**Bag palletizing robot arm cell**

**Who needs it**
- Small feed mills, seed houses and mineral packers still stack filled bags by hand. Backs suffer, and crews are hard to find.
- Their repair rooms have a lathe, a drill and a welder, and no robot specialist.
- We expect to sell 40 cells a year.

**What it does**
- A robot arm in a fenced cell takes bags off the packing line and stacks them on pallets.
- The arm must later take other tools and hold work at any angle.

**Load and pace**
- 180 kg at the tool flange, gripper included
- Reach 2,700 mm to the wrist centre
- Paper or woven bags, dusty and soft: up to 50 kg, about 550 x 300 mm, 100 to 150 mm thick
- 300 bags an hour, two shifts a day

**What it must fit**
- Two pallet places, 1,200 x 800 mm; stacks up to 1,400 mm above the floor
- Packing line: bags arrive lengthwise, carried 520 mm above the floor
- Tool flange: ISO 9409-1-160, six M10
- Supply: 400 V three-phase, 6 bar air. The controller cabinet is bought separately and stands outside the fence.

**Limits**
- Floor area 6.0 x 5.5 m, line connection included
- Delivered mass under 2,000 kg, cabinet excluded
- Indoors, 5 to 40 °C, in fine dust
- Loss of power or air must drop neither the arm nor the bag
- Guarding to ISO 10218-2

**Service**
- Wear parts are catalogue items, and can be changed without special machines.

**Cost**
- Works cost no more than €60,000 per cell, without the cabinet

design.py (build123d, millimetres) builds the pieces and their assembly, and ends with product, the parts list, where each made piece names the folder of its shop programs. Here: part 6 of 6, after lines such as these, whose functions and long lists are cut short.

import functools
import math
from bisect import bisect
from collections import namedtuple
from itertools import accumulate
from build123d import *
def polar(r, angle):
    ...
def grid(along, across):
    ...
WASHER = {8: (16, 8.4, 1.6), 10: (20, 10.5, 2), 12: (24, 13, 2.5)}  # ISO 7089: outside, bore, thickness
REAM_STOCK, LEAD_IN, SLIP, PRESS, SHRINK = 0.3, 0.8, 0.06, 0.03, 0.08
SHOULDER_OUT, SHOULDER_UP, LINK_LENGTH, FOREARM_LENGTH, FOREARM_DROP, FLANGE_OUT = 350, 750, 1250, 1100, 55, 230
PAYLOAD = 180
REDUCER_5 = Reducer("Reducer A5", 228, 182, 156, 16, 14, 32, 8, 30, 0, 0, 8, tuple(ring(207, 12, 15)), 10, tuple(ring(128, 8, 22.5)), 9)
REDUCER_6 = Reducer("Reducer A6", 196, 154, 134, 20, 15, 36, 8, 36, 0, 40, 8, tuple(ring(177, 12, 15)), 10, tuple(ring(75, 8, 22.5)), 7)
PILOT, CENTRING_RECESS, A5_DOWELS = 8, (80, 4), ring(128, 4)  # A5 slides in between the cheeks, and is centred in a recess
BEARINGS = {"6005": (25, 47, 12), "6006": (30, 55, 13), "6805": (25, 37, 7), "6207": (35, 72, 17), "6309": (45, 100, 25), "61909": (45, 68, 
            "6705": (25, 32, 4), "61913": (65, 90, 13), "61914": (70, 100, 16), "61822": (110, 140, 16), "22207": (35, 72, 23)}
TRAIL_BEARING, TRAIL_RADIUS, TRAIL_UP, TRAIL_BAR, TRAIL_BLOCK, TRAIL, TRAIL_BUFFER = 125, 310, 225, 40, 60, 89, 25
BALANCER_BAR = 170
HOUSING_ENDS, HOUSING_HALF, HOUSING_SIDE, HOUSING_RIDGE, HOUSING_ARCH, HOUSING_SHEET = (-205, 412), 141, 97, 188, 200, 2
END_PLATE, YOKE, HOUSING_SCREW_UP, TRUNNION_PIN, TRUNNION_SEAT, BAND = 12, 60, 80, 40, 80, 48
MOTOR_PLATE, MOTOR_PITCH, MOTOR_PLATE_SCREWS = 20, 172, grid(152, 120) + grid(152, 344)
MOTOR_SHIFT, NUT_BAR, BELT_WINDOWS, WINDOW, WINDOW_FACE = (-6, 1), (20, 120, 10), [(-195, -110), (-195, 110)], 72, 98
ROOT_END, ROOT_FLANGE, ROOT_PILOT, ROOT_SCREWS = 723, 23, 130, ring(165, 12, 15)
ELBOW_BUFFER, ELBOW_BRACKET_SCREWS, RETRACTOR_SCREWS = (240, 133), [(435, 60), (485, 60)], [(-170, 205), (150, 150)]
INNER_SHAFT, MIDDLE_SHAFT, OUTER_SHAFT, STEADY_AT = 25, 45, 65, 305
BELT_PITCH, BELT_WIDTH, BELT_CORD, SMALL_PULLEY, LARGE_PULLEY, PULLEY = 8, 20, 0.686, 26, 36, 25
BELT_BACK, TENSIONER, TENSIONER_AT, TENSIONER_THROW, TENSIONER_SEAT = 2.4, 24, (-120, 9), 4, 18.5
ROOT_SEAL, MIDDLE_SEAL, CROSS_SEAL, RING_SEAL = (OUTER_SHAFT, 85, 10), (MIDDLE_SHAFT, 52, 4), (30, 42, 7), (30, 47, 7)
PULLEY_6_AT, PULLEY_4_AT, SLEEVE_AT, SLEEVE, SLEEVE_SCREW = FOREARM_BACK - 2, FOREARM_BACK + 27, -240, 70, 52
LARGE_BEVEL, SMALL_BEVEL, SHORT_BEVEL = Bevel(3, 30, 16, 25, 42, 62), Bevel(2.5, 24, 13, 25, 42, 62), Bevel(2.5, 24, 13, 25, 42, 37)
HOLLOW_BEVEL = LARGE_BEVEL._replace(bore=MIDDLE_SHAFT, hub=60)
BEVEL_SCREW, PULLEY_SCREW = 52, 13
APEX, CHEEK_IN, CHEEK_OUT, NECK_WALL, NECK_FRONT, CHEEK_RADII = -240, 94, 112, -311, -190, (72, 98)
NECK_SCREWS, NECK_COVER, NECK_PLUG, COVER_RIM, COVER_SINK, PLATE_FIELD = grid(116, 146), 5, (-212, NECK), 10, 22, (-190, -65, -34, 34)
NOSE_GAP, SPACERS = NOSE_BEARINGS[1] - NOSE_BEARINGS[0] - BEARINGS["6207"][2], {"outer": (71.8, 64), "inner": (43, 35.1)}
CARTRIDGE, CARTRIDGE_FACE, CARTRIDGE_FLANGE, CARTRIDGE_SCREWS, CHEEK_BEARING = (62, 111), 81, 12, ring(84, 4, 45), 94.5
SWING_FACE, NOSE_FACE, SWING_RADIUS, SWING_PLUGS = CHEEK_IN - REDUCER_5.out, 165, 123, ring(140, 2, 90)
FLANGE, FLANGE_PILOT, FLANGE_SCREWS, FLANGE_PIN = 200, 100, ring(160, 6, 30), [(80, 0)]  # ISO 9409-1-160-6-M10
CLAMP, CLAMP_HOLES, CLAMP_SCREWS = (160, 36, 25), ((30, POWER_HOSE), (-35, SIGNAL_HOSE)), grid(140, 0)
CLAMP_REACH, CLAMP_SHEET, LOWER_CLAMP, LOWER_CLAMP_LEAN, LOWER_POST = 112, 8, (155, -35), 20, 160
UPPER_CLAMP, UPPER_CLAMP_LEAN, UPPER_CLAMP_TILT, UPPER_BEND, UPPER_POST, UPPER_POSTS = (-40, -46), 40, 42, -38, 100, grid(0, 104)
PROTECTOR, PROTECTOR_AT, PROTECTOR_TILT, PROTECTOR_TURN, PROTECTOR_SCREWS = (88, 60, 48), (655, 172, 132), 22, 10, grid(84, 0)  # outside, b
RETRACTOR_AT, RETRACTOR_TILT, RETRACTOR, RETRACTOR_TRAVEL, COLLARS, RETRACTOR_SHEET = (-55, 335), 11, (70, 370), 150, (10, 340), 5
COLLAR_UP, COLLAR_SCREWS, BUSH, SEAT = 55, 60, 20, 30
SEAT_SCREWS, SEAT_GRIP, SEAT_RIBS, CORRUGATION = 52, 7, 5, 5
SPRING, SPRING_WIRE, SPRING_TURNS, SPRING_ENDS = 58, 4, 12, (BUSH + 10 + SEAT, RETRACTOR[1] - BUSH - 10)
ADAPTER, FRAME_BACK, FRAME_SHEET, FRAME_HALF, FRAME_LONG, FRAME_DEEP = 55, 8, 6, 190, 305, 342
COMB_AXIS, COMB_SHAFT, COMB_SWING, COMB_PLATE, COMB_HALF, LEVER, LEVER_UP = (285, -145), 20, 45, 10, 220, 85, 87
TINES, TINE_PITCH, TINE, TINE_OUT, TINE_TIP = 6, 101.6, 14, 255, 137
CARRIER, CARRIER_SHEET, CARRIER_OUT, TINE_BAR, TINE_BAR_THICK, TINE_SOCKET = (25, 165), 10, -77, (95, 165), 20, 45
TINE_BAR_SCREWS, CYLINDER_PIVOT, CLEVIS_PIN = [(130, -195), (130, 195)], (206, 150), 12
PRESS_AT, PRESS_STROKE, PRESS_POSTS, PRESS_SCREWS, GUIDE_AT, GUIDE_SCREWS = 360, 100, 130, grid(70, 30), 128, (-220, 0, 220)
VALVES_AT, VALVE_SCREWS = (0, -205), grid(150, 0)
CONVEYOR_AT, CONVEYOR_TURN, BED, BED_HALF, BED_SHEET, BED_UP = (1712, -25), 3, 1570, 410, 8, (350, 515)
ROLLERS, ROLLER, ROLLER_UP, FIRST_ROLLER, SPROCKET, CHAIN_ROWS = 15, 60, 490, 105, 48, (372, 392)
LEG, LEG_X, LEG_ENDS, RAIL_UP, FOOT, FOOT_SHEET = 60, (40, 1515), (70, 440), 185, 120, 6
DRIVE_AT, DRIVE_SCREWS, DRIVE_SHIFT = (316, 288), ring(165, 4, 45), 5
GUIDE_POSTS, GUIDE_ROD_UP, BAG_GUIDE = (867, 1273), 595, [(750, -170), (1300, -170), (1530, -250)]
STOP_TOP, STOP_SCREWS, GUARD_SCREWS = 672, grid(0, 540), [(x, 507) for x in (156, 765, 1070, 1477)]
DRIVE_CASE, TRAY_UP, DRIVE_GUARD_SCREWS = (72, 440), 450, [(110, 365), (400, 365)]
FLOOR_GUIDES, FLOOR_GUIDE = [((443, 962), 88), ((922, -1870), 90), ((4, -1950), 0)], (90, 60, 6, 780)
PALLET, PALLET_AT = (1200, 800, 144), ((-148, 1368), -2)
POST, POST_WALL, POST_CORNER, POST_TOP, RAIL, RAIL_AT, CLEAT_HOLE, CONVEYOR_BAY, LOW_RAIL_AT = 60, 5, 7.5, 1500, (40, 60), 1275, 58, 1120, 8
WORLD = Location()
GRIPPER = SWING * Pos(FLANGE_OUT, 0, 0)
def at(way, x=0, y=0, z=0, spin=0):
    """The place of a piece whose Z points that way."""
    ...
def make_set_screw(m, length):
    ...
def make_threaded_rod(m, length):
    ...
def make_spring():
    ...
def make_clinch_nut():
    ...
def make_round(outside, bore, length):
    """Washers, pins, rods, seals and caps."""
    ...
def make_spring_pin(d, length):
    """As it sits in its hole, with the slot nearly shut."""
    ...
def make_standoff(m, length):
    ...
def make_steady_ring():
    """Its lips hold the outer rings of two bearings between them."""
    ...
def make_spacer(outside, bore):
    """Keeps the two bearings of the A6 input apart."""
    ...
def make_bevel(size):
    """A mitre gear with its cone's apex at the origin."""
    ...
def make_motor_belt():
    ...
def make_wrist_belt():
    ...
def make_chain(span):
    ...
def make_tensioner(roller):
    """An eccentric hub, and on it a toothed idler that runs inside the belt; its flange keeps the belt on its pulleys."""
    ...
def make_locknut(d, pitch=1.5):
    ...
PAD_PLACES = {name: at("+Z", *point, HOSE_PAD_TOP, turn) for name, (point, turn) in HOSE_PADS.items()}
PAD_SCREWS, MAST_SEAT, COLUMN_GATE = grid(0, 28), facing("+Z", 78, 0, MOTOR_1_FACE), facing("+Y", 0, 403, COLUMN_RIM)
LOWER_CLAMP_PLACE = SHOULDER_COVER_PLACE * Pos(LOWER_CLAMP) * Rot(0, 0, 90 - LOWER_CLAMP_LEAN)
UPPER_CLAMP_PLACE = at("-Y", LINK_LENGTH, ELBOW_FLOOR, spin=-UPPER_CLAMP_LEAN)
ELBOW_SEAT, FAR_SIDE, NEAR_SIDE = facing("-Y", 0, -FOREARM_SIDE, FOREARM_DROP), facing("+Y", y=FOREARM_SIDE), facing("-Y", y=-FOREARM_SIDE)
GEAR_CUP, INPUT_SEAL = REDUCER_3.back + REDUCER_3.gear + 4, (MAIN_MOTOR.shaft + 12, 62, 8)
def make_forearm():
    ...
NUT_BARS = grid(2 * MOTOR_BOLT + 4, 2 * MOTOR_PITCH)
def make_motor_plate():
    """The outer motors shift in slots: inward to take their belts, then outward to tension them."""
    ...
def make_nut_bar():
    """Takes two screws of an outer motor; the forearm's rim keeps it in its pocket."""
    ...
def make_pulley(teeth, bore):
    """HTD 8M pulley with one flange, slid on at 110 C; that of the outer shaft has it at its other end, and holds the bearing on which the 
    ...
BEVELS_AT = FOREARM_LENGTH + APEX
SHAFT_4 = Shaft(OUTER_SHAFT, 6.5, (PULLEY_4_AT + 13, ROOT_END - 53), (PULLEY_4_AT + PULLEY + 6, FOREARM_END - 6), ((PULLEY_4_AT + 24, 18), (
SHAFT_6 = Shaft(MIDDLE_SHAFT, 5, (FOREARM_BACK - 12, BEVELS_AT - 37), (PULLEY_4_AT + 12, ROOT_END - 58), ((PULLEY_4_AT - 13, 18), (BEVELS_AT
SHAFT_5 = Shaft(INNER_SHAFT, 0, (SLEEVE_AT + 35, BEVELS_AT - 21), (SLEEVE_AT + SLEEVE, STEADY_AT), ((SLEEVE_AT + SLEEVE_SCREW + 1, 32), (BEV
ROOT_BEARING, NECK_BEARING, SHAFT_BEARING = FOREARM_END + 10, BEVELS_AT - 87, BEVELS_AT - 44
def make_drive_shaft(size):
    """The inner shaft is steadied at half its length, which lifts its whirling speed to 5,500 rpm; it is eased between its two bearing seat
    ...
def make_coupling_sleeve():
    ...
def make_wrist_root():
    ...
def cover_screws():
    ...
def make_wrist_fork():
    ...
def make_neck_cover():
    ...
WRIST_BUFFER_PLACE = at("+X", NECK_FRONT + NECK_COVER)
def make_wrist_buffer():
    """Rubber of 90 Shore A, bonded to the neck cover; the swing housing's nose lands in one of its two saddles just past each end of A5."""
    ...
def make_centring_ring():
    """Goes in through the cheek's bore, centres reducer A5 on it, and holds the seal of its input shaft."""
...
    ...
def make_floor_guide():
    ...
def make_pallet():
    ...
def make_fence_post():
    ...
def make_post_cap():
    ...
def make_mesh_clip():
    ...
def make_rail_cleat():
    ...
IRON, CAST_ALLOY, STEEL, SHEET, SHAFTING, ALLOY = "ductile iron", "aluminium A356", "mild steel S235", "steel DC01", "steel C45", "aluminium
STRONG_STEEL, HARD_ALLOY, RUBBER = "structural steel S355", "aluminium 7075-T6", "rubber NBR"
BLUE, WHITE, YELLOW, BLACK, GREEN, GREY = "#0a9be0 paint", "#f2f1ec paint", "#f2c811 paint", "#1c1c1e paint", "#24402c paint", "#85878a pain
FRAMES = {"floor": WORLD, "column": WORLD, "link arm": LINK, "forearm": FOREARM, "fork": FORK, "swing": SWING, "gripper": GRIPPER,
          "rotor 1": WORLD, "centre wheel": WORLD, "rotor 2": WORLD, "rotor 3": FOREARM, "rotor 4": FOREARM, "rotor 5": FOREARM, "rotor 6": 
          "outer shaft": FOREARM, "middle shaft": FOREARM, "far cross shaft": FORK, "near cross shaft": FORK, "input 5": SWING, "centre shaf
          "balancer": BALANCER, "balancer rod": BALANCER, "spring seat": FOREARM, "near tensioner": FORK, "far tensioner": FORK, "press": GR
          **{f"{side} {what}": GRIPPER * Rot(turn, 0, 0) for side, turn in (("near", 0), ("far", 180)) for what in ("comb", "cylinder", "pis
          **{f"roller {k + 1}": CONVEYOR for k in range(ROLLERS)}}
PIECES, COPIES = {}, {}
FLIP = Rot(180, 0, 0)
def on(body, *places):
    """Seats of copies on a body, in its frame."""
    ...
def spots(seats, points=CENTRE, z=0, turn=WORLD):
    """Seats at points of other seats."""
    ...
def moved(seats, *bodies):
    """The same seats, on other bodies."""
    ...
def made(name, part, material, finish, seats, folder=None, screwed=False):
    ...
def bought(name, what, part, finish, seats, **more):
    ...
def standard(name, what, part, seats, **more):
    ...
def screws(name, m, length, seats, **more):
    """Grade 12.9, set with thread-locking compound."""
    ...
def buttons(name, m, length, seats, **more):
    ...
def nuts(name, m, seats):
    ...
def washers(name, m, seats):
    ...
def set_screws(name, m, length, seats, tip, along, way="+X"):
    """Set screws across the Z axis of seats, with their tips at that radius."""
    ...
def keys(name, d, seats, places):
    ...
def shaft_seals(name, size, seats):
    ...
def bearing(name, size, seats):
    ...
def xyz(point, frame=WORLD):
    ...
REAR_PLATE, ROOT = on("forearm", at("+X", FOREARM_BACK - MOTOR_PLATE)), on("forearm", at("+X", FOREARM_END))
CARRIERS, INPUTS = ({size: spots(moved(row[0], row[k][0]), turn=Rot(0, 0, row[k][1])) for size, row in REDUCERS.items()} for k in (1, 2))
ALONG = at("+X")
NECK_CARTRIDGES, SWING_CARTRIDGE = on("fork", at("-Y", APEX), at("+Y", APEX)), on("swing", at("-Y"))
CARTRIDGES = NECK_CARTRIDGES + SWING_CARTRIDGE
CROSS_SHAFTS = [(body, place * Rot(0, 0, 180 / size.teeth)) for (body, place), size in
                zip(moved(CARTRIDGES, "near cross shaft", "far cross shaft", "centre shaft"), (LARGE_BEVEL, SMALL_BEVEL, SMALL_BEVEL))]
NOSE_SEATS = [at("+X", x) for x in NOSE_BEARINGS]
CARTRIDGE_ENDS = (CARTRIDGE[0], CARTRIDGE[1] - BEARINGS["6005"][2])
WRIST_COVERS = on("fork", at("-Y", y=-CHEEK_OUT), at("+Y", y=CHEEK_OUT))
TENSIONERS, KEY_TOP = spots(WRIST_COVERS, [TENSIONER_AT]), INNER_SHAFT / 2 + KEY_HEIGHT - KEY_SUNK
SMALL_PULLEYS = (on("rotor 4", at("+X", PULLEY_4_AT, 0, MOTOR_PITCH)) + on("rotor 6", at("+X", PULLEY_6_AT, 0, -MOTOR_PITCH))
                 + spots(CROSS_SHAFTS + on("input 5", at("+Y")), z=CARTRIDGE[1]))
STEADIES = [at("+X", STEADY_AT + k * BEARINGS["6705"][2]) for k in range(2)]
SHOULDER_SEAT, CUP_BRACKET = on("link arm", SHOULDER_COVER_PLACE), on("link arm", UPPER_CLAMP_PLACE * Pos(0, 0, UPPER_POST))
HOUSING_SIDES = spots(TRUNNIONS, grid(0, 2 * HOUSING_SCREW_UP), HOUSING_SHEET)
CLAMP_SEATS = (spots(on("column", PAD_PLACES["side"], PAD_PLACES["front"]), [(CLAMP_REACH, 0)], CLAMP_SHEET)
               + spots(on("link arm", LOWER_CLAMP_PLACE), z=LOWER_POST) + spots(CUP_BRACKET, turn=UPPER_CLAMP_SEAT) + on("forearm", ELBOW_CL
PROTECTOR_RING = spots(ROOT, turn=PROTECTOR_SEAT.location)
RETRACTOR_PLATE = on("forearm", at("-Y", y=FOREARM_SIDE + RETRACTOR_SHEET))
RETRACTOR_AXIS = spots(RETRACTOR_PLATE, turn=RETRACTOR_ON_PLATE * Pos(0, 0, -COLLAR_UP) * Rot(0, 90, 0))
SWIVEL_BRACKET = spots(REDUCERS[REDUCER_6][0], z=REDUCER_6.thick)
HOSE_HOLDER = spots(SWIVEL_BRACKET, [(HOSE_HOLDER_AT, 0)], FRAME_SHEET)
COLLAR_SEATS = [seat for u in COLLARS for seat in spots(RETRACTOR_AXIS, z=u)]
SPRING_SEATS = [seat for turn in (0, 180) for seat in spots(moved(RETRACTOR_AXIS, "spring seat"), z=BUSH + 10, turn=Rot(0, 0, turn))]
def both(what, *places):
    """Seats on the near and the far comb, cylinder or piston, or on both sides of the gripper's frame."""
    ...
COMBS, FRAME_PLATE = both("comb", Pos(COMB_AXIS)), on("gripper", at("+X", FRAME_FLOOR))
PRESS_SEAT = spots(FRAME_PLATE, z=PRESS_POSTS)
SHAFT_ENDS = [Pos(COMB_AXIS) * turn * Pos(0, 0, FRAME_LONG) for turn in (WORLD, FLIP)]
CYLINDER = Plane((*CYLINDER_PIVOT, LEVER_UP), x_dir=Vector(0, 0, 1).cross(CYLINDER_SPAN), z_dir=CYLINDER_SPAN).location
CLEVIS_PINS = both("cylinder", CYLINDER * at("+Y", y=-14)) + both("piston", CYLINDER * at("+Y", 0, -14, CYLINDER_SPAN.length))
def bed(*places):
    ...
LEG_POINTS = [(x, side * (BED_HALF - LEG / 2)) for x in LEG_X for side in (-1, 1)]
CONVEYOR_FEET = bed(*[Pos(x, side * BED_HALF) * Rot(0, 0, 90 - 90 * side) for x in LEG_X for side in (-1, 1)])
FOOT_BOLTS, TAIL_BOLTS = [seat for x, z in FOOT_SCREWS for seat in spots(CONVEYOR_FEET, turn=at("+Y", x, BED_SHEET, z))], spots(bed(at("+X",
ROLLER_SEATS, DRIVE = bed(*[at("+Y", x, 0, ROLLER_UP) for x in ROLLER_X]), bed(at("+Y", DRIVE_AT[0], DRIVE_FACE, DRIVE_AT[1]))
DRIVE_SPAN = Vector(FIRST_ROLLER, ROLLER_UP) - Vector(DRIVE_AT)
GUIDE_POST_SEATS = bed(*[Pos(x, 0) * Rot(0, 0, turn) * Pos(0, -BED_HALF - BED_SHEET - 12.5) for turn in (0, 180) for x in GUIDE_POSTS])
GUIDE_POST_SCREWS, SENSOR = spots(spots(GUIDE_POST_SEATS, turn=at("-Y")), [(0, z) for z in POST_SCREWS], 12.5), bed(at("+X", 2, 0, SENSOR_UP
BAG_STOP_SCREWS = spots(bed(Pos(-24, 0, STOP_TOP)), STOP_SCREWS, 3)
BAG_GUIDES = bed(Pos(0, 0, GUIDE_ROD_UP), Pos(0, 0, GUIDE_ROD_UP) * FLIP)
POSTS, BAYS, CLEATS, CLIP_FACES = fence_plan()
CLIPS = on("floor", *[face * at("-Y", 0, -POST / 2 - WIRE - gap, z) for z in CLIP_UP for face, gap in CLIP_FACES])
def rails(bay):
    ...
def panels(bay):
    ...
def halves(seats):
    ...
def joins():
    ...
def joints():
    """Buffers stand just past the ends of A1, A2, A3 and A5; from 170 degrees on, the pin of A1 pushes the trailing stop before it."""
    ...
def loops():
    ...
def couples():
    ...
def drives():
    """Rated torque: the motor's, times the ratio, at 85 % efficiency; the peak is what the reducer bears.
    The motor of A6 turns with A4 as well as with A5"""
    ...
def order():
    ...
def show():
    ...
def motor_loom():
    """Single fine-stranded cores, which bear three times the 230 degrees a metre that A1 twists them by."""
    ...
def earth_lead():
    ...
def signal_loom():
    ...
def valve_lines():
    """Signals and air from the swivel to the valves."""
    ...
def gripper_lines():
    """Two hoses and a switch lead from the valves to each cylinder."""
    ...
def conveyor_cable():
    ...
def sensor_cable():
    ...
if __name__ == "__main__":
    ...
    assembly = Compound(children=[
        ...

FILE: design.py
        *buttons("Shell screw", 6, 12, spots(HOUSING_SIDES, [(HOUSING_ENDS[0] + END_PLATE / 2, 0), (HOUSING_ENDS[1] - END_PLATE / 2, 0)])),  # Shell screw
        *buttons("Band screw", 6, 16, spots(HOUSING_SIDES, z=HOUSING_SHEET)),  # Band screw
        *made("Forearm", make_forearm(), CAST_ALLOY, BLUE, on("forearm")),  # Forearm
        *shaft_seals("Input seal", INPUT_SEAL, spots(on("forearm", ELBOW_SEAT), z=-GEAR_CUP - INPUT_SEAL[2])),  # Input seal
        *bought("Window cap", "bore end cap 72x8", make_round(WINDOW + PRESS, 0, 8), "#0a9be0 plastic", spots(on("forearm", at("+Y", y=WINDOW_FACE - 8)), BELT_WINDOWS), material="PA6"),  # Window cap
        *made("Motor plate", make_motor_plate(), ALLOY, BLUE, REAR_PLATE),  # Motor plate
        *made("Nut bar", make_nut_bar(), STRONG_STEEL, "zinc steel", [seat for u, v in NUT_BARS for seat in spots(REAR_PLATE, [(u, v)], MOTOR_PLATE - NUT_BAR[2] - 0.3, Rot(0, 0, 180 * (u < 0)))]),  # Nut bar
        *screws("Motor plate screw", 8, 35, spots(REAR_PLATE, MOTOR_PLATE_SCREWS, turn=FLIP)),  # Motor plate screw
        *bearing("Plate bearing outer ring", "61909", on("forearm", at("+X", SHAFT_6.ends[0]))),  # Plate bearing outer ring
        *bearing("Plate bearing inner ring", "61909", on("middle shaft", at("+X", SHAFT_6.ends[0]))),  # Plate bearing inner ring
        *made("Outer shaft", make_drive_shaft(SHAFT_4), SHAFTING, "steel", on("outer shaft", ALONG)),  # Outer shaft
        *made("Middle shaft", make_drive_shaft(SHAFT_6), SHAFTING, "steel", on("middle shaft", ALONG)),  # Middle shaft
        *made("Inner shaft", make_drive_shaft(SHAFT_5), SHAFTING, "steel", on("rotor 5", ALONG)),  # Inner shaft
        *keys("Outer shaft key", OUTER_SHAFT, on("outer shaft", ALONG), SHAFT_4.keys),  # Outer shaft key
        *keys("Middle shaft key", MIDDLE_SHAFT, on("middle shaft", ALONG), SHAFT_6.keys),  # Middle shaft key
        *keys("Sleeve key", INNER_SHAFT, on("rotor 5", ALONG), SHAFT_5.keys[:1]),  # Sleeve key
        *keys("Inner shaft key", INNER_SHAFT, on("rotor 5", ALONG), SHAFT_5.keys[1:]),  # Inner shaft key
        *made("Coupling sleeve", make_coupling_sleeve(), SHAFTING, "steel", on("rotor 5", at("+X", SLEEVE_AT))),  # Coupling sleeve
        *set_screws("Sleeve set screw", 4, 4, on("rotor 5", ALONG), INNER_SHAFT / 2, SLEEVE_AT + SLEEVE_SCREW, "-X"),  # Sleeve set screw

        *made("Outer pulley", make_pulley(LARGE_PULLEY, OUTER_SHAFT), HARD_ALLOY, "aluminium", on("outer shaft", at("+X", PULLEY_4_AT))),  # Outer pulley
        *made("Middle pulley", make_pulley(LARGE_PULLEY, MIDDLE_SHAFT), HARD_ALLOY, "aluminium", on("middle shaft", at("-X", PULLEY_4_AT))),  # Middle pulley
        *made("Small pulley", make_pulley(SMALL_PULLEY, INNER_SHAFT), HARD_ALLOY, "aluminium", SMALL_PULLEYS),  # Small pulley
        *set_screws("Pulley set screw", 5, 12, SMALL_PULLEYS, KEY_TOP, PULLEY_SCREW),  # Pulley set screw
        *bought("Motor belt", "toothed belt HTD 592-8M-20", make_motor_belt(), "black rubber", on("forearm", at("+X", PULLEY_4_AT + 4.5, spin=90), at("+X", PULLEY_6_AT + 4.5, spin=-90)), material="rubber CR"),  # Motor belt
        *bought("Wrist belt", "toothed belt HTD 688-8M-20", make_wrist_belt(), "black rubber", spots(NECK_CARTRIDGES, z=CARTRIDGE[1] + 4.5), material="rubber CR"),  # Wrist belt
        *bought("Tensioner hub", "eccentric belt tensioner with idler HTD 24-8M on a sealed bearing", make_tensioner(False), "steel", TENSIONERS),  # Tensioner hub
        *bought("Tensioner roller", "eccentric belt tensioner with idler HTD 24-8M on a sealed bearing", make_tensioner(True), "steel", moved(TENSIONERS, "near tensioner", "far tensioner")),  # Tensioner roller
        *screws("Tensioner screw", 6, 30, spots(TENSIONERS, [(-TENSIONER_THROW, 0)], TENSIONER_SEAT)),  # Tensioner screw
        *bearing("Pulley bearing outer ring", "61909", on("outer shaft", at("+X", PULLEY_4_AT))),  # Pulley bearing outer ring
        *bearing("Pulley bearing inner ring", "61909", on("middle shaft", at("+X", PULLEY_4_AT))),  # Pulley bearing inner ring
        *made("Wrist root", make_wrist_root(), ALLOY, BLUE, ROOT),  # Wrist root
        *screws("Root screw", 10, 40, spots(ROOT, ROOT_SCREWS, ROOT_FLANGE)),  # Root screw
        *bearing("Root bearing outer ring", "61913", on("forearm", at("+X", ROOT_BEARING))),  # Root bearing outer ring
        *bearing("Root bearing inner ring", "61913", on("outer shaft", at("+X", ROOT_BEARING))),  # Root bearing inner ring
        *shaft_seals("Root seal", ROOT_SEAL, spots(ROOT, z=-2)),  # Root seal
        *shaft_seals("Middle seal", MIDDLE_SEAL, on("outer shaft", at("+X", SHAFT_4.ends[1] + 1))),  # Middle seal
        *made("Wrist fork", make_wrist_fork(), CAST_ALLOY, BLUE, on("fork")),  # Wrist fork
        *bearing("Neck bearing outer ring", "6309", on("fork", at("+X", NECK_BEARING - FOREARM_LENGTH))),  # Neck bearing outer ring
        *bearing("Neck bearing inner ring", "6309", on("middle shaft", at("+X", NECK_BEARING))),  # Neck bearing inner ring
        *bearing("Shaft bearing outer ring", "6805", on("middle shaft", at("+X", SHAFT_BEARING))),  # Shaft bearing outer ring
        *bearing("Shaft bearing inner ring", "6805", on("rotor 5", at("+X", SHAFT_BEARING))),  # Shaft bearing inner ring
        *bearing("Steady bearing outer ring", "6705", on("middle shaft", *STEADIES)),  # Steady bearing outer ring
        *bearing("Steady bearing inner ring", "6705", on("rotor 5", *STEADIES)),  # Steady bearing inner ring
        *bought("Steady ring", "rubber bearing ring 32x36x11 with two lips, 90 Shore A", make_steady_ring(), "black rubber", on("middle shaft", STEADIES[0]), material="rubber NBR"),  # Steady ring
        *bought("Hollow bevel", "mitre gear m3 z30, bore 45 R6, hardened", make_bevel(HOLLOW_BEVEL), "steel", on("middle shaft", at("-X", BEVELS_AT))),  # Hollow bevel
        *bought("Short bevel", "mitre gear m2.5 z24, bore 25 R6, short hub, hardened", make_bevel(SHORT_BEVEL), "steel", on("rotor 5", at("-X", BEVELS_AT))),  # Short bevel
        *bought("Large bevel", "mitre gear m3 z30, bore 25, hardened", make_bevel(LARGE_BEVEL), "steel", CROSS_SHAFTS[:1]),  # Large bevel
        *bought("Small bevel", "mitre gear m2.5 z24, bore 25, hardened", make_bevel(SMALL_BEVEL), "steel", CROSS_SHAFTS[1:] + on("input 6", ALONG)),  # Small bevel
        *set_screws("Bevel set screw", 5, 6, CROSS_SHAFTS + on("input 6", ALONG), KEY_TOP, BEVEL_SCREW),  # Bevel set screw
        *made("Bearing cartridge", make_bearing_cartridge(), SHAFTING, "steel", CARTRIDGES),  # Bearing cartridge
        *screws("Cartridge screw", 6, 16, spots(CARTRIDGES, CARTRIDGE_SCREWS, CARTRIDGE_FACE + CARTRIDGE_FLANGE - 6)),  # Cartridge screw
        *made("Cross shaft", make_cross_shaft(), SHAFTING, "steel", CROSS_SHAFTS),  # Cross shaft
        *shaft_seals("Cross seal", CROSS_SEAL, spots(CARTRIDGES, z=CARTRIDGE[0] + 16)),  # Cross seal
        *keys("Cross shaft key", INNER_SHAFT, CROSS_SHAFTS, CROSS_KEYS),  # Cross shaft key
        *bearing("Cross bearing outer ring", "6005", [seat for z in CARTRIDGE_ENDS for seat in spots(CARTRIDGES, z=z)]),  # Cross bearing outer ring
        *bearing("Cross bearing inner ring", "6005", [seat for z in CARTRIDGE_ENDS for seat in spots(CROSS_SHAFTS, z=z)]),  # Cross bearing inner ring
        *bearing("Cheek bearing outer ring", "61914", on("fork", at("-Y", y=-CHEEK_BEARING))),  # Cheek bearing outer ring
        *bearing("Cheek bearing inner ring", "61914", spots(SWING_CARTRIDGE, z=CHEEK_BEARING)),  # Cheek bearing inner ring
        *made("Neck cover", make_neck_cover(), STRONG_STEEL, BLUE, on("fork", at("+X", NECK_FRONT))),  # Neck cover
        *made("Wrist buffer", make_wrist_buffer(), RUBBER, "#0a9be0 rubber", on("fork", WRIST_BUFFER_PLACE)),  # Wrist buffer
        *buttons("Neck cover screw", 6, 16, spots(on("fork", WRIST_BUFFER_PLACE), NECK_SCREWS), finish=BLUE),  # Neck cover screw
        *made("Wrist cover", make_wrist_cover(), CAST_ALLOY, BLUE, WRIST_COVERS),  # Wrist cover
        *screws("Wrist cover screw", 6, 20, spots(WRIST_COVERS, cover_screws(), COVER_RIM), finish="blackened steel"),  # Wrist cover screw
        *made("Swing housing", make_swing_housing(), CAST_ALLOY, BLUE, on("swing")),  # Swing housing
        *bearing("Nose bearing outer ring", "6207", on("swing", *NOSE_SEATS)),  # Nose bearing outer ring
        *bearing("Nose bearing inner ring", "6207", on("input 6", *NOSE_SEATS)),  # Nose bearing inner ring
        *made("Outer spacer", make_spacer(*SPACERS["outer"]), SHAFTING, "steel", spots(on("swing", NOSE_SEATS[1]), z=-NOSE_GAP)),  # Outer spacer
        *made("Inner spacer", make_spacer(*SPACERS["inner"]), SHAFTING, "steel", spots(on("input 6", NOSE_SEATS[1]), z=-NOSE_GAP)),  # Inner spacer
        *bearing("Input bearing outer ring", "6006", spots(CARRIERS[REDUCER_5], z=REDUCER_5.out - CENTRING_RECESS[1] - BEARINGS["6006"][2])),  # Input bearing outer ring
        *bearing("Input bearing inner ring", "6006", spots(INPUTS[REDUCER_5], z=REDUCER_5.out - CENTRING_RECESS[1] - BEARINGS["6006"][2])),  # Input bearing inner ring
        *made("Centring ring", make_centring_ring(), SHAFTING, "steel", on("fork", at("+Y", y=CHEEK_IN))),  # Centring ring
        *shaft_seals("Ring seal", RING_SEAL, on("fork", at("+Y", y=CHEEK_OUT - 2 - RING_SEAL[2]))),  # Ring seal
        *bought("Cheek dowel", "slotted spring pin ISO 8752 10x28, heavy duty", make_spring_pin(10, 28), "steel", spots(on("fork", at("+Y", y=CHEEK_OUT - 28)), A5_DOWELS), material="spring steel"),  # Cheek dowel
        *made("Tool flange", make_tool_flange(), SHAFTING, "steel", on("gripper", at("+X", NOSE_FACE + REDUCER_6.out - FLANGE_OUT))),  # Tool flange
        *made("Clamp plate", make_clamp_plate(), STEEL, BLACK, on("column", *PAD_PLACES.values()), screwed=True),  # Clamp plate
        *screws("Clamp plate screw", 8, 20, spots(on("column", *PAD_PLACES.values()), PAD_SCREWS, 8)),  # Clamp plate screw
        *bought("Long standoff", f"hexagon standoff M8x{LOWER_POST}", make_standoff(8, LOWER_POST), "blackened steel", spots(on("link arm", LOWER_CLAMP_PLACE), CLAMP_SCREWS)),  # Long standoff
        *bought("Short standoff", f"hexagon standoff M8x{UPPER_POST}", make_standoff(8, UPPER_POST), "blackened steel", spots(on("link arm", UPPER_CLAMP_PLACE), UPPER_POSTS)),  # Short standoff
        *made("Cup bracket", make_cup_bracket(), STEEL, BLACK, CUP_BRACKET, screwed=True),  # Cup bracket
        *buttons("Cup bracket screw", 8, 20, spots(CUP_BRACKET, UPPER_POSTS, CLAMP_SHEET), finish="blackened steel"),  # Cup bracket screw
        *made("Elbow bracket", make_elbow_bracket(), STEEL, BLUE, on("forearm"), screwed=True),  # Elbow bracket
        *screws("Elbow bracket screw", 10, 25, spots(on("forearm", NEAR_SIDE), ELBOW_BRACKET_SCREWS, CLAMP_SHEET), finish=BLUE),  # Elbow bracket screw
        *made("Clamp half", make_clamp_half(), "PA12", "black plastic", halves(CLAMP_SEATS)),  # Clamp half
        *standard("Clamp stud", "ROD M8x93", make_threaded_rod(8, 93), spots(CLAMP_SEATS, CLAMP_SCREWS, 2 * CLAMP[1] + 13)),  # Clamp stud
        *washers("Clamp washer", 8, spots(CLAMP_SEATS, CLAMP_SCREWS, 2 * CLAMP[1])),  # Clamp washer
        *nuts("Clamp nut", 8, spots(CLAMP_SEATS, CLAMP_SCREWS, 2 * CLAMP[1] + WASHER[8][2])),  # Clamp nut
        *made("Retractor plate", make_retractor_plate(), STEEL, GREY, RETRACTOR_PLATE),  # Retractor plate
        *screws("Retractor screw", 10, 25, spots(RETRACTOR_PLATE, RETRACTOR_SCREWS, turn=FLIP)),  # Retractor screw
        *made("Retractor collar", make_retractor_collar(), ALLOY, BLACK, COLLAR_SEATS),  # Retractor collar
        *screws("Collar screw", 8, 20, spots(spots(COLLAR_SEATS, turn=at("-X", -COLLAR_UP, 0, 10)), grid(COLLAR_SCREWS, 0), RETRACTOR_SHEET)),  # Collar screw
        *standard("Collar set screw", "ISO4026 M8x25", make_set_screw(8, 25), spots(COLLAR_SEATS, turn=at("+X", RETRACTOR[0] / 2 + 18, 0, 10))),  # Collar set screw
        *made("Retractor sleeve", make_retractor_sleeve(), ALLOY, BLACK, RETRACTOR_AXIS),  # Retractor sleeve
        *made("Rear bush", make_retractor_bush(), "acetal (POM)", "black plastic", spots(RETRACTOR_AXIS, turn=FLIP), "retractor_bush"),  # Rear bush
        *made("Front bush", make_retractor_bush(), "acetal (POM)", "#0a9be0 plastic", spots(RETRACTOR_AXIS, z=RETRACTOR[1]), "retractor_bush"),  # Front bush
        *made("Spring seat", make_spring_seat(), "PA12", "black plastic", SPRING_SEATS),  # Spring seat
        *screws("Seat screw", 4, 20, spots(SPRING_SEATS, turn=at("+X", SEAT_GRIP, SEAT_SCREWS / 2, SEAT / 2))),  # Seat screw
        *nuts("Seat nut", 4, spots(SPRING_SEATS, turn=at("+X", SEAT_GRIP, -SEAT_SCREWS / 2, SEAT / 2, 30))),  # Seat nut
        *bought("Retractor spring", "compression spring, wire 4, outside 62, 12 turns, FREE 380", make_spring(), "steel", spots(RETRACTOR_AXIS, z=SPRING_ENDS[0]), material="spring steel"),  # Retractor spring
        *made("Protector ring", make_protector_ring(), "PA12", "#6f7378 plastic", PROTECTOR_RING),  # Protector ring
        *buttons("Protector screw", 6, 20, spots(PROTECTOR_RING, PROTECTOR_SCREWS, 8)),  # Protector screw
        *made("Swivel bracket", make_swivel_bracket(), STEEL, BLUE, SWIVEL_BRACKET),  # Swivel bracket
        *screws("Swivel bracket screw", REDUCER_6.case_m, 35, spots(SWIVEL_BRACKET, SWIVEL_SCREWS, FRAME_SHEET)),  # Swivel bracket screw
        *bought("Swivel rotor", "tool swivel ISO 9409-1-160, one air way 10 bar, slip ring 12 x 2 A", make_swivel_rotor(), BLUE, on("gripper", ALONG), material="aluminium", grams=4200),  # Swivel rotor
        *bought("Swivel stator", "tool swivel ISO 9409-1-160, one air way 10 bar, slip ring 12 x 2 A", make_swivel_stator(), BLUE, on("swing", at("+X", FLANGE_OUT)), material="aluminium", grams=1500),  # Swivel stator
        *standard("Flange dowel", "ISO2338 10x24", make_round(10, 0, 24), spots(on("gripper", ALONG), FLANGE_PIN, -11)),  # Flange dowel
        *screws("Gripper screw", 10, 75, spots(FRAME_PLATE, FLANGE_SCREWS)),  # Gripper screw
        *made("Frame back", make_frame_back(), STEEL, BLUE, on("gripper", at("+X", ADAPTER))),  # Frame back
        *made("Frame side", make_frame_side(), STEEL, BLUE, both("gripper", at("-Y", y=-FRAME_IN))),  # Frame side
        *made("Frame end", make_frame_end(), STEEL, BLUE, both("gripper", Pos(0, 0, FRAME_END))),  # Frame end
        *made("Cylinder lug", make_cylinder_lug(), STEEL, BLUE, both("gripper", Pos(0, 0, LEVER_UP - COMB_PLATE / 2))),  # Cylinder lug
        *made("Guide bar", make_guide_bar(), STEEL, BLUE, both("gripper", Pos(sum(GUIDE_BAR) / 2, 5 - GUIDE_AT))),  # Guide bar
        *made("Side guide", make_side_guide(), STEEL, BLUE, both("gripper", WORLD)),  # Side guide
        *buttons("Side guide screw", 6, 12, both("gripper", *[at("-Y", sum(GUIDE_BAR) / 2, -GUIDE_AT - 3, z) for z in GUIDE_SCREWS])),  # Side guide screw
        *bought("Comb bearing housing", "flange bearing unit UCFL204", make_flange_bearing(False), GREY, both("gripper", *SHAFT_ENDS), grams=330),  # Comb bearing housing
        *bought("Comb bearing insert", "flange bearing unit UCFL204", make_flange_bearing(True), "steel", both("comb", *SHAFT_ENDS), grams=150),  # Comb bearing insert
        *screws("Comb bearing screw", 10, 30, spots(both("gripper", *SHAFT_ENDS), BEARING_SCREWS, 11)),  # Comb bearing screw
        *nuts("Comb bearing nut", 10, spots(both("gripper", *SHAFT_ENDS), BEARING_SCREWS, -FRAME_SHEET, FLIP)),  # Comb bearing nut
        *made("Comb shaft", make_comb_shaft(), SHAFTING, "steel", COMBS),  # Comb shaft
        *made("Comb hub", make_comb_hub(), STEEL, WHITE, COMBS),  # Comb hub
        *screws("Hub screw", 8, 30, spots(spots(COMBS, turn=at("-Y")), HUB_PINS, 15)),  # Hub screw
        *made("Comb arm", make_comb_arm(), STEEL, WHITE, spots(COMBS, z=COMB_HALF) + spots(COMBS, z=-COMB_HALF - COMB_PLATE)),  # Comb arm
        *made("Comb lever", make_comb_lever(), STEEL, WHITE, spots(COMBS, z=LEVER_UP - COMB_PLATE / 2, turn=Rot(0, 0, 180 + COMB_SWING / 2))),  # Comb lever
        *made("Comb carrier", make_comb_carrier(), STEEL, WHITE, spots(COMBS, turn=at("-Y", y=CARRIER_OUT))),  # Comb carrier
        *made("Tine bar", make_tine_bar(), STRONG_STEEL, WHITE, spots(COMBS, [(sum(TINE_BAR) / 2, TINE_LINE)])),  # Tine bar
        *screws("Tine bar screw", 10, 30, spots(spots(COMBS, turn=at("-Y", y=TINE_LINE)), TINE_BAR_SCREWS, TINE_BAR_THICK / 2)),  # Tine bar screw
        *made("Tine", make_tine(), STRONG_STEEL, WHITE, [seat for z in tine_row() for seat in spots(COMBS, z=z)]),  # Tine
        *bought("Comb cylinder", "compact air cylinder ISO 21287 50x65, 6 bar, with long rod, clevises, switch, exhaust throttles and front end lock 1000 N with hand release", make_comb_cylinder(), "aluminium", both("cylinder", CYLINDER), grams=1400),  # Comb cylinder
        *bought("Comb cylinder rod", "compact air cylinder ISO 21287 50x65, 6 bar, with long rod, clevises, switch, exhaust throttles and front end lock 1000 N with hand release", make_comb_cylinder_rod(), "chrome", both("piston", CYLINDER), grams=700),  # Comb cylinder rod
        *bought("Clevis pin", "hardened clevis pin 12x28 with head and groove", make_clevis_pin(), "steel", CLEVIS_PINS),  # Clevis pin
        *standard("Pin clip", "DIN6799 9", make_pin_clip(), spots(CLEVIS_PINS, z=-1.17)),  # Pin clip
        *bought("Press standoff", f"hexagon standoff M8x{PRESS_POSTS}", make_standoff(8, PRESS_POSTS), "zinc steel", spots(PRESS_SEAT, PRESS_SCREWS, turn=FLIP)),  # Press standoff
        *bought("Press cylinder", "guided air cylinder 40x100, 6 bar, with switch", make_press_cylinder(), "aluminium", PRESS_SEAT, grams=2000),  # Press cylinder
        *bought("Press yoke", "guided air cylinder 40x100, 6 bar, with switch", make_press_yoke(), "chrome", moved(PRESS_SEAT, "press"), grams=1300),  # Press yoke
        *screws("Press cylinder screw", 8, 20, spots(FRAME_PLATE, PRESS_SCREWS, -FRAME_BACK, FLIP)),  # Press cylinder screw
        *made("Press plate", make_press_plate(), STEEL, WHITE, on("press", at("-X", PRESS_AT + 3))),  # Press plate
        *buttons("Press plate screw", 6, 12, spots(on("press", ALONG), PRESS_SCREWS, PRESS_AT + 3)),  # Press plate screw
        *bought("Valve block", "valve terminal, three 5/2 double-solenoid valves 24 V 1 W, with switch inputs and a check valve with hand vent at its inlet", make_valve_block(), GREY, spots(FRAME_PLATE, [VALVES_AT]), grams=1400),  # Valve block
        *screws("Valve block screw", 6, 16, spots(spots(FRAME_PLATE, [VALVES_AT]), VALVE_SCREWS, 10)),  # Valve block screw
        *bought("Hose holder", "conduit holder with flange", make_hose_holder(), "black plastic", HOSE_HOLDER, material="PA6"),  # Hose holder
        *screws("Hose holder screw", 6, 16, spots(HOSE_HOLDER, HOLDER_SCREWS, 10)),  # Hose holder screw
        *made("Conveyor foot", make_conveyor_foot(), STEEL, BLUE, CONVEYOR_FEET),  # Conveyor foot
        *washers("Foot washer", 10, FOOT_BOLTS),  # Foot washer
        *screws("Foot screw", 10, 90, spots(FOOT_BOLTS, z=WASHER[10][2])),  # Foot screw
        *nuts("Foot nut", 10, spots(FOOT_BOLTS, z=-BED_SHEET - LEG, turn=FLIP)),  # Foot nut
        *made("Conveyor leg", make_conveyor_leg(), STEEL, BLUE, spots(bed(), LEG_POINTS)),  # Conveyor leg
        *made("Long stretcher", make_box_tube(*RAIL, LEG_X[1] - LEG_X[0] - LEG), STEEL, BLUE, spots(bed(Pos(LEG / 2, 0)), LEG_POINTS[:2], RAIL_UP, ALONG)),  # Long stretcher
        *made("Cross stretcher", make_box_tube(*RAIL, 2 * (BED_HALF - LEG)), STEEL, BLUE, spots(bed(Pos(0, LEG / 2)), LEG_POINTS[::2], RAIL_UP, at("+Y"))),  # Cross stretcher
        *made("Bed side", make_bed_side(False), STEEL, BLUE, bed(at("-Y", y=-BED_HALF))),  # Bed side
        *made("Drive side", make_bed_side(True), STEEL, BLUE, bed(at("-Y", y=BED_HALF + BED_SHEET))),  # Drive side
        *made("Chain tray", make_chain_tray(), STEEL, BLUE, bed()),  # Chain tray
        *made("Bed head", make_bed_head(), STEEL, BLUE, bed()),  # Bed head
        *made("Bed tail", make_bed_tail(), STEEL, BLUE, bed(at("+X", BED - BED_SHEET))),  # Bed tail
        *washers("Tail washer", 8, TAIL_BOLTS),  # Tail washer
        *screws("Tail screw", 8, 10, spots(TAIL_BOLTS, z=WASHER[8][2])),  # Tail screw
        *bought("Roller", "conveyor roller 60x820 with double sprocket 08B z14", make_roller(), "zinc steel", moved(ROLLER_SEATS, *[f"roller {k + 1}" for k in range(ROLLERS)]), grams=2900),  # Roller
        *bought("Roller axle", "conveyor roller 60x820 with double sprocket 08B z14", make_roller_axle(), "steel", ROLLER_SEATS, grams=1100),  # Roller axle
        *screws("Roller screw", 10, 20, spots(ROLLER_SEATS + spots(ROLLER_SEATS, turn=FLIP), z=BED_HALF + BED_SHEET)),  # Roller screw
        *bought("Roller chain", "roller chain 08B-1, 30 links", make_chain(TINE_PITCH), "blackened steel", [spots([seat], z=CHAIN_ROWS[1 - k % 2] - 4)[0] for k, seat in enumerate(ROLLER_SEATS[:-1])]),  # Roller chain
        *bought("Drive chain", "roller chain 08B-1, 60 links", make_chain(DRIVE_SPAN.length), "blackened steel", spots(DRIVE, z=CHAIN_ROWS[0] - 4 - DRIVE_FACE, turn=Rot(0, 0, -math.degrees(math.atan2(DRIVE_SPAN.Y, DRIVE_SPAN.X))))),  # Drive chain
        *made("Drive plate", make_drive_plate(), STEEL, BLUE, spots(DRIVE, z=10, turn=FLIP)),  # Drive plate
        *bought("Gearmotor", "helical geared motor 400 V 0.55 kW, 140 rpm", make_gearmotor(), BLACK, DRIVE, grams=17000),  # Gearmotor
        *bought("Gearmotor shaft", "helical geared motor 400 V 0.55 kW, 140 rpm", make_gearmotor_shaft(), "steel", moved(DRIVE, "drive shaft"), grams=700),  # Gearmotor shaft
        *screws("Gearmotor screw", 10, 35, spots(DRIVE, DRIVE_SCREWS, -10, FLIP)),  # Gearmotor screw
        *washers("Gearmotor washer", 10, spots(DRIVE, DRIVE_SCREWS, 10)),  # Gearmotor washer
        *nuts("Gearmotor nut", 10, spots(DRIVE, DRIVE_SCREWS, 10 + WASHER[10][2])),  # Gearmotor nut
        *made("Chain guard", make_chain_guard(), SHEET, WHITE, bed()),  # Chain guard
        *standard("Chain guard nut", "CLINCH M5", make_clinch_nut(), spots(bed(at("-Y", y=BED_HALF - 2)), GUARD_SCREWS)),  # Chain guard nut
        *buttons("Chain guard screw", 5, 16, bed(*[at("+Y", x, BED_HALF + BED_SHEET, z) for x, z in GUARD_SCREWS])),  # Chain guard screw
        *made("Drive guard", make_drive_guard(), SHEET, BLUE, bed()),  # Drive guard
        *buttons("Drive guard screw", 6, 10, bed(*[at("+Y", x, BED_HALF + BED_SHEET + 2, z) for x, z in DRIVE_GUARD_SCREWS])),  # Drive guard screw
        *made("Bag stop", make_bag_stop(), STEEL, WHITE, bed(Pos(0, 0, STOP_TOP))),  # Bag stop
        *washers("Bag stop washer", 8, BAG_STOP_SCREWS),  # Bag stop washer
        *screws("Bag stop screw", 8, 12, spots(BAG_STOP_SCREWS, z=WASHER[8][2])),  # Bag stop screw
        *bought("Bag sensor", "diffuse photoelectric sensor M18x1, 24 V, range 200 mm", make_bag_sensor(), "nickel", spots(SENSOR, z=30), grams=60),  # Bag sensor
        *bought("Sensor nut", "locknut M18x1", make_locknut(18, 1), "nickel", spots(SENSOR, z=BED_SHEET) + spots(SENSOR, turn=FLIP)),  # Sensor nut
        *made("Guide post", make_guide_post(), STEEL, BLUE, GUIDE_POST_SEATS),  # Guide post
        *washers("Guide post washer", 8, GUIDE_POST_SCREWS),  # Guide post washer
        *screws("Guide post screw", 8, 35, spots(GUIDE_POST_SCREWS, z=WASHER[8][2])),  # Guide post screw
        *screws("Guide clamp screw", 8, 30, spots(GUIDE_POST_SEATS, z=GUIDE_ROD_UP + 38)),  # Guide clamp screw
        *made("Guide rod", make_guide_rod(), STEEL, WHITE, spots(BAG_GUIDES, [(x, BAG_GUIDE[0][1] - 3) for x in GUIDE_POSTS], turn=at("-Y"))),  # Guide rod
        *made("Bag guide", make_bag_guide(), STEEL, WHITE, BAG_GUIDES),  # Bag guide
        *made("Bag guide lip", make_bag_guide_lip(), STEEL, WHITE, spots(BAG_GUIDES, z=51.5) + spots(BAG_GUIDES, z=-51.5)),  # Bag guide lip
        *made("Floor guide", make_floor_guide(), STEEL, BLUE, on("floor", *[Plane(corner, x_dir=(0, 0, 1), z_dir=polar(1, way)) for corner, way in FLOOR_GUIDES])),  # Floor guide
        *bought("Pallet", "wooden pallet 1200x800", make_pallet(), "walnut", on("floor", Pos(PALLET_AT[0]) * Rot(0, 0, PALLET_AT[1])), material="pine", prop=True),  # Pallet
        *made("Fence foot", make_foot_plate(), STEEL, YELLOW, POSTS, "foot_plate"),  # Fence foot
        *made("Fence post", make_fence_post(), STEEL, YELLOW, POSTS),  # Fence post
        *bought("Post cap", "plug-in post cap 60x60 with finial", make_post_cap(), "#24402c plastic", spots(POSTS, z=POST_TOP), material="PP", grams=45),  # Post cap
        *made("Rail cleat", make_rail_cleat(), STEEL, YELLOW, spots(CLEATS, turn=Rot(-90, 0, 0))),  # Rail cleat
        *rails(570),  # Rail 570 long
        *rails(1120),  # Rail 1120 long
        *rails(1200),  # Rail 1200 long
        *rails(1250),  # Rail 1250 long
        *rails(1780),  # Rail 1780 long
        *rails(1890),  # Rail 1890 long
        *panels(570),  # Panel 570 wide
        *panels(1120),  # Panel 1120 wide
        *panels(1200),  # Panel 1200 wide
        *panels(1250),  # Panel 1250 wide
        *panels(1780),  # Panel 1780 wide
        *panels(1890),  # Panel 1890 wide
        *screws("Rail screw", 8, 10, spots(CLEATS, [(CLEAT_HOLE - POST / 2, 0)], 2)),  # Rail screw
        *bought("Mesh clip", "mesh panel clip for 4 mm wire", make_mesh_clip(), "#24402c plastic", CLIPS, material="PA6"),  # Mesh clip
        *buttons("Clip screw", 5, 16, spots(CLIPS, z=5)),  # Clip screw
    ])

    product = {
        "name": "Bag palletizing robot cell",
        "yearly": 40,
        "pieces": PIECES,
        "bodies": {body: [c.name for copies in COPIES.values() for c in copies if c.body == body] for body in FRAMES},
        "joins": joins(),
        "joints": joints(),
        "loops": loops(),
        "couples": couples(),
        "stops": [{"joint": "trailing stop", "at": end, "between": ["Trailing stop-1", f"Base buffer-{k}"]} for k, end in ((1, TRAIL), (2, -TRAIL))],
        "drives": drives(),
        "springs": [{"copy": "Retractor spring-1", "from": ["spring seat", xyz((0, 0, 0), COPIES["Retractor spring"][0].place)],
                     "to": ["forearm", xyz((0, 0, SPRING_ENDS[1] - SPRING_ENDS[0]), COPIES["Retractor spring"][0].place)]}],
        "tools": [{"on": "Tool flange-1", "at": xyz((0, 0, 0), GRIPPER), "payload_kg": PAYLOAD}],
        "harnesses": [motor_loom(), earth_lead(), signal_loom(), *valve_lines(), *gripper_lines(), conveyor_cable(), sensor_cable()],
        "order": order(),
        "show": show(),
        "stands": False,
        # The floor anchors belong to the site; the pallet only lies against its guide
        "mounted": [c.name for name in ("Base", "Conveyor foot", "Floor guide", "Fence foot", "Pallet") for c in COPIES[name]],
        # The robot weighs 1,267 kg; gripper (70), conveyor (150), pallet guides (15) and fence (280) are estimates.
        "spec": {"grams": 1782000, "mates": [["Tool flange-1", "PCD 160"]], "loads": [{"in": "Cylinder barrel-1", "bar": BALANCER_BAR}]},
    }
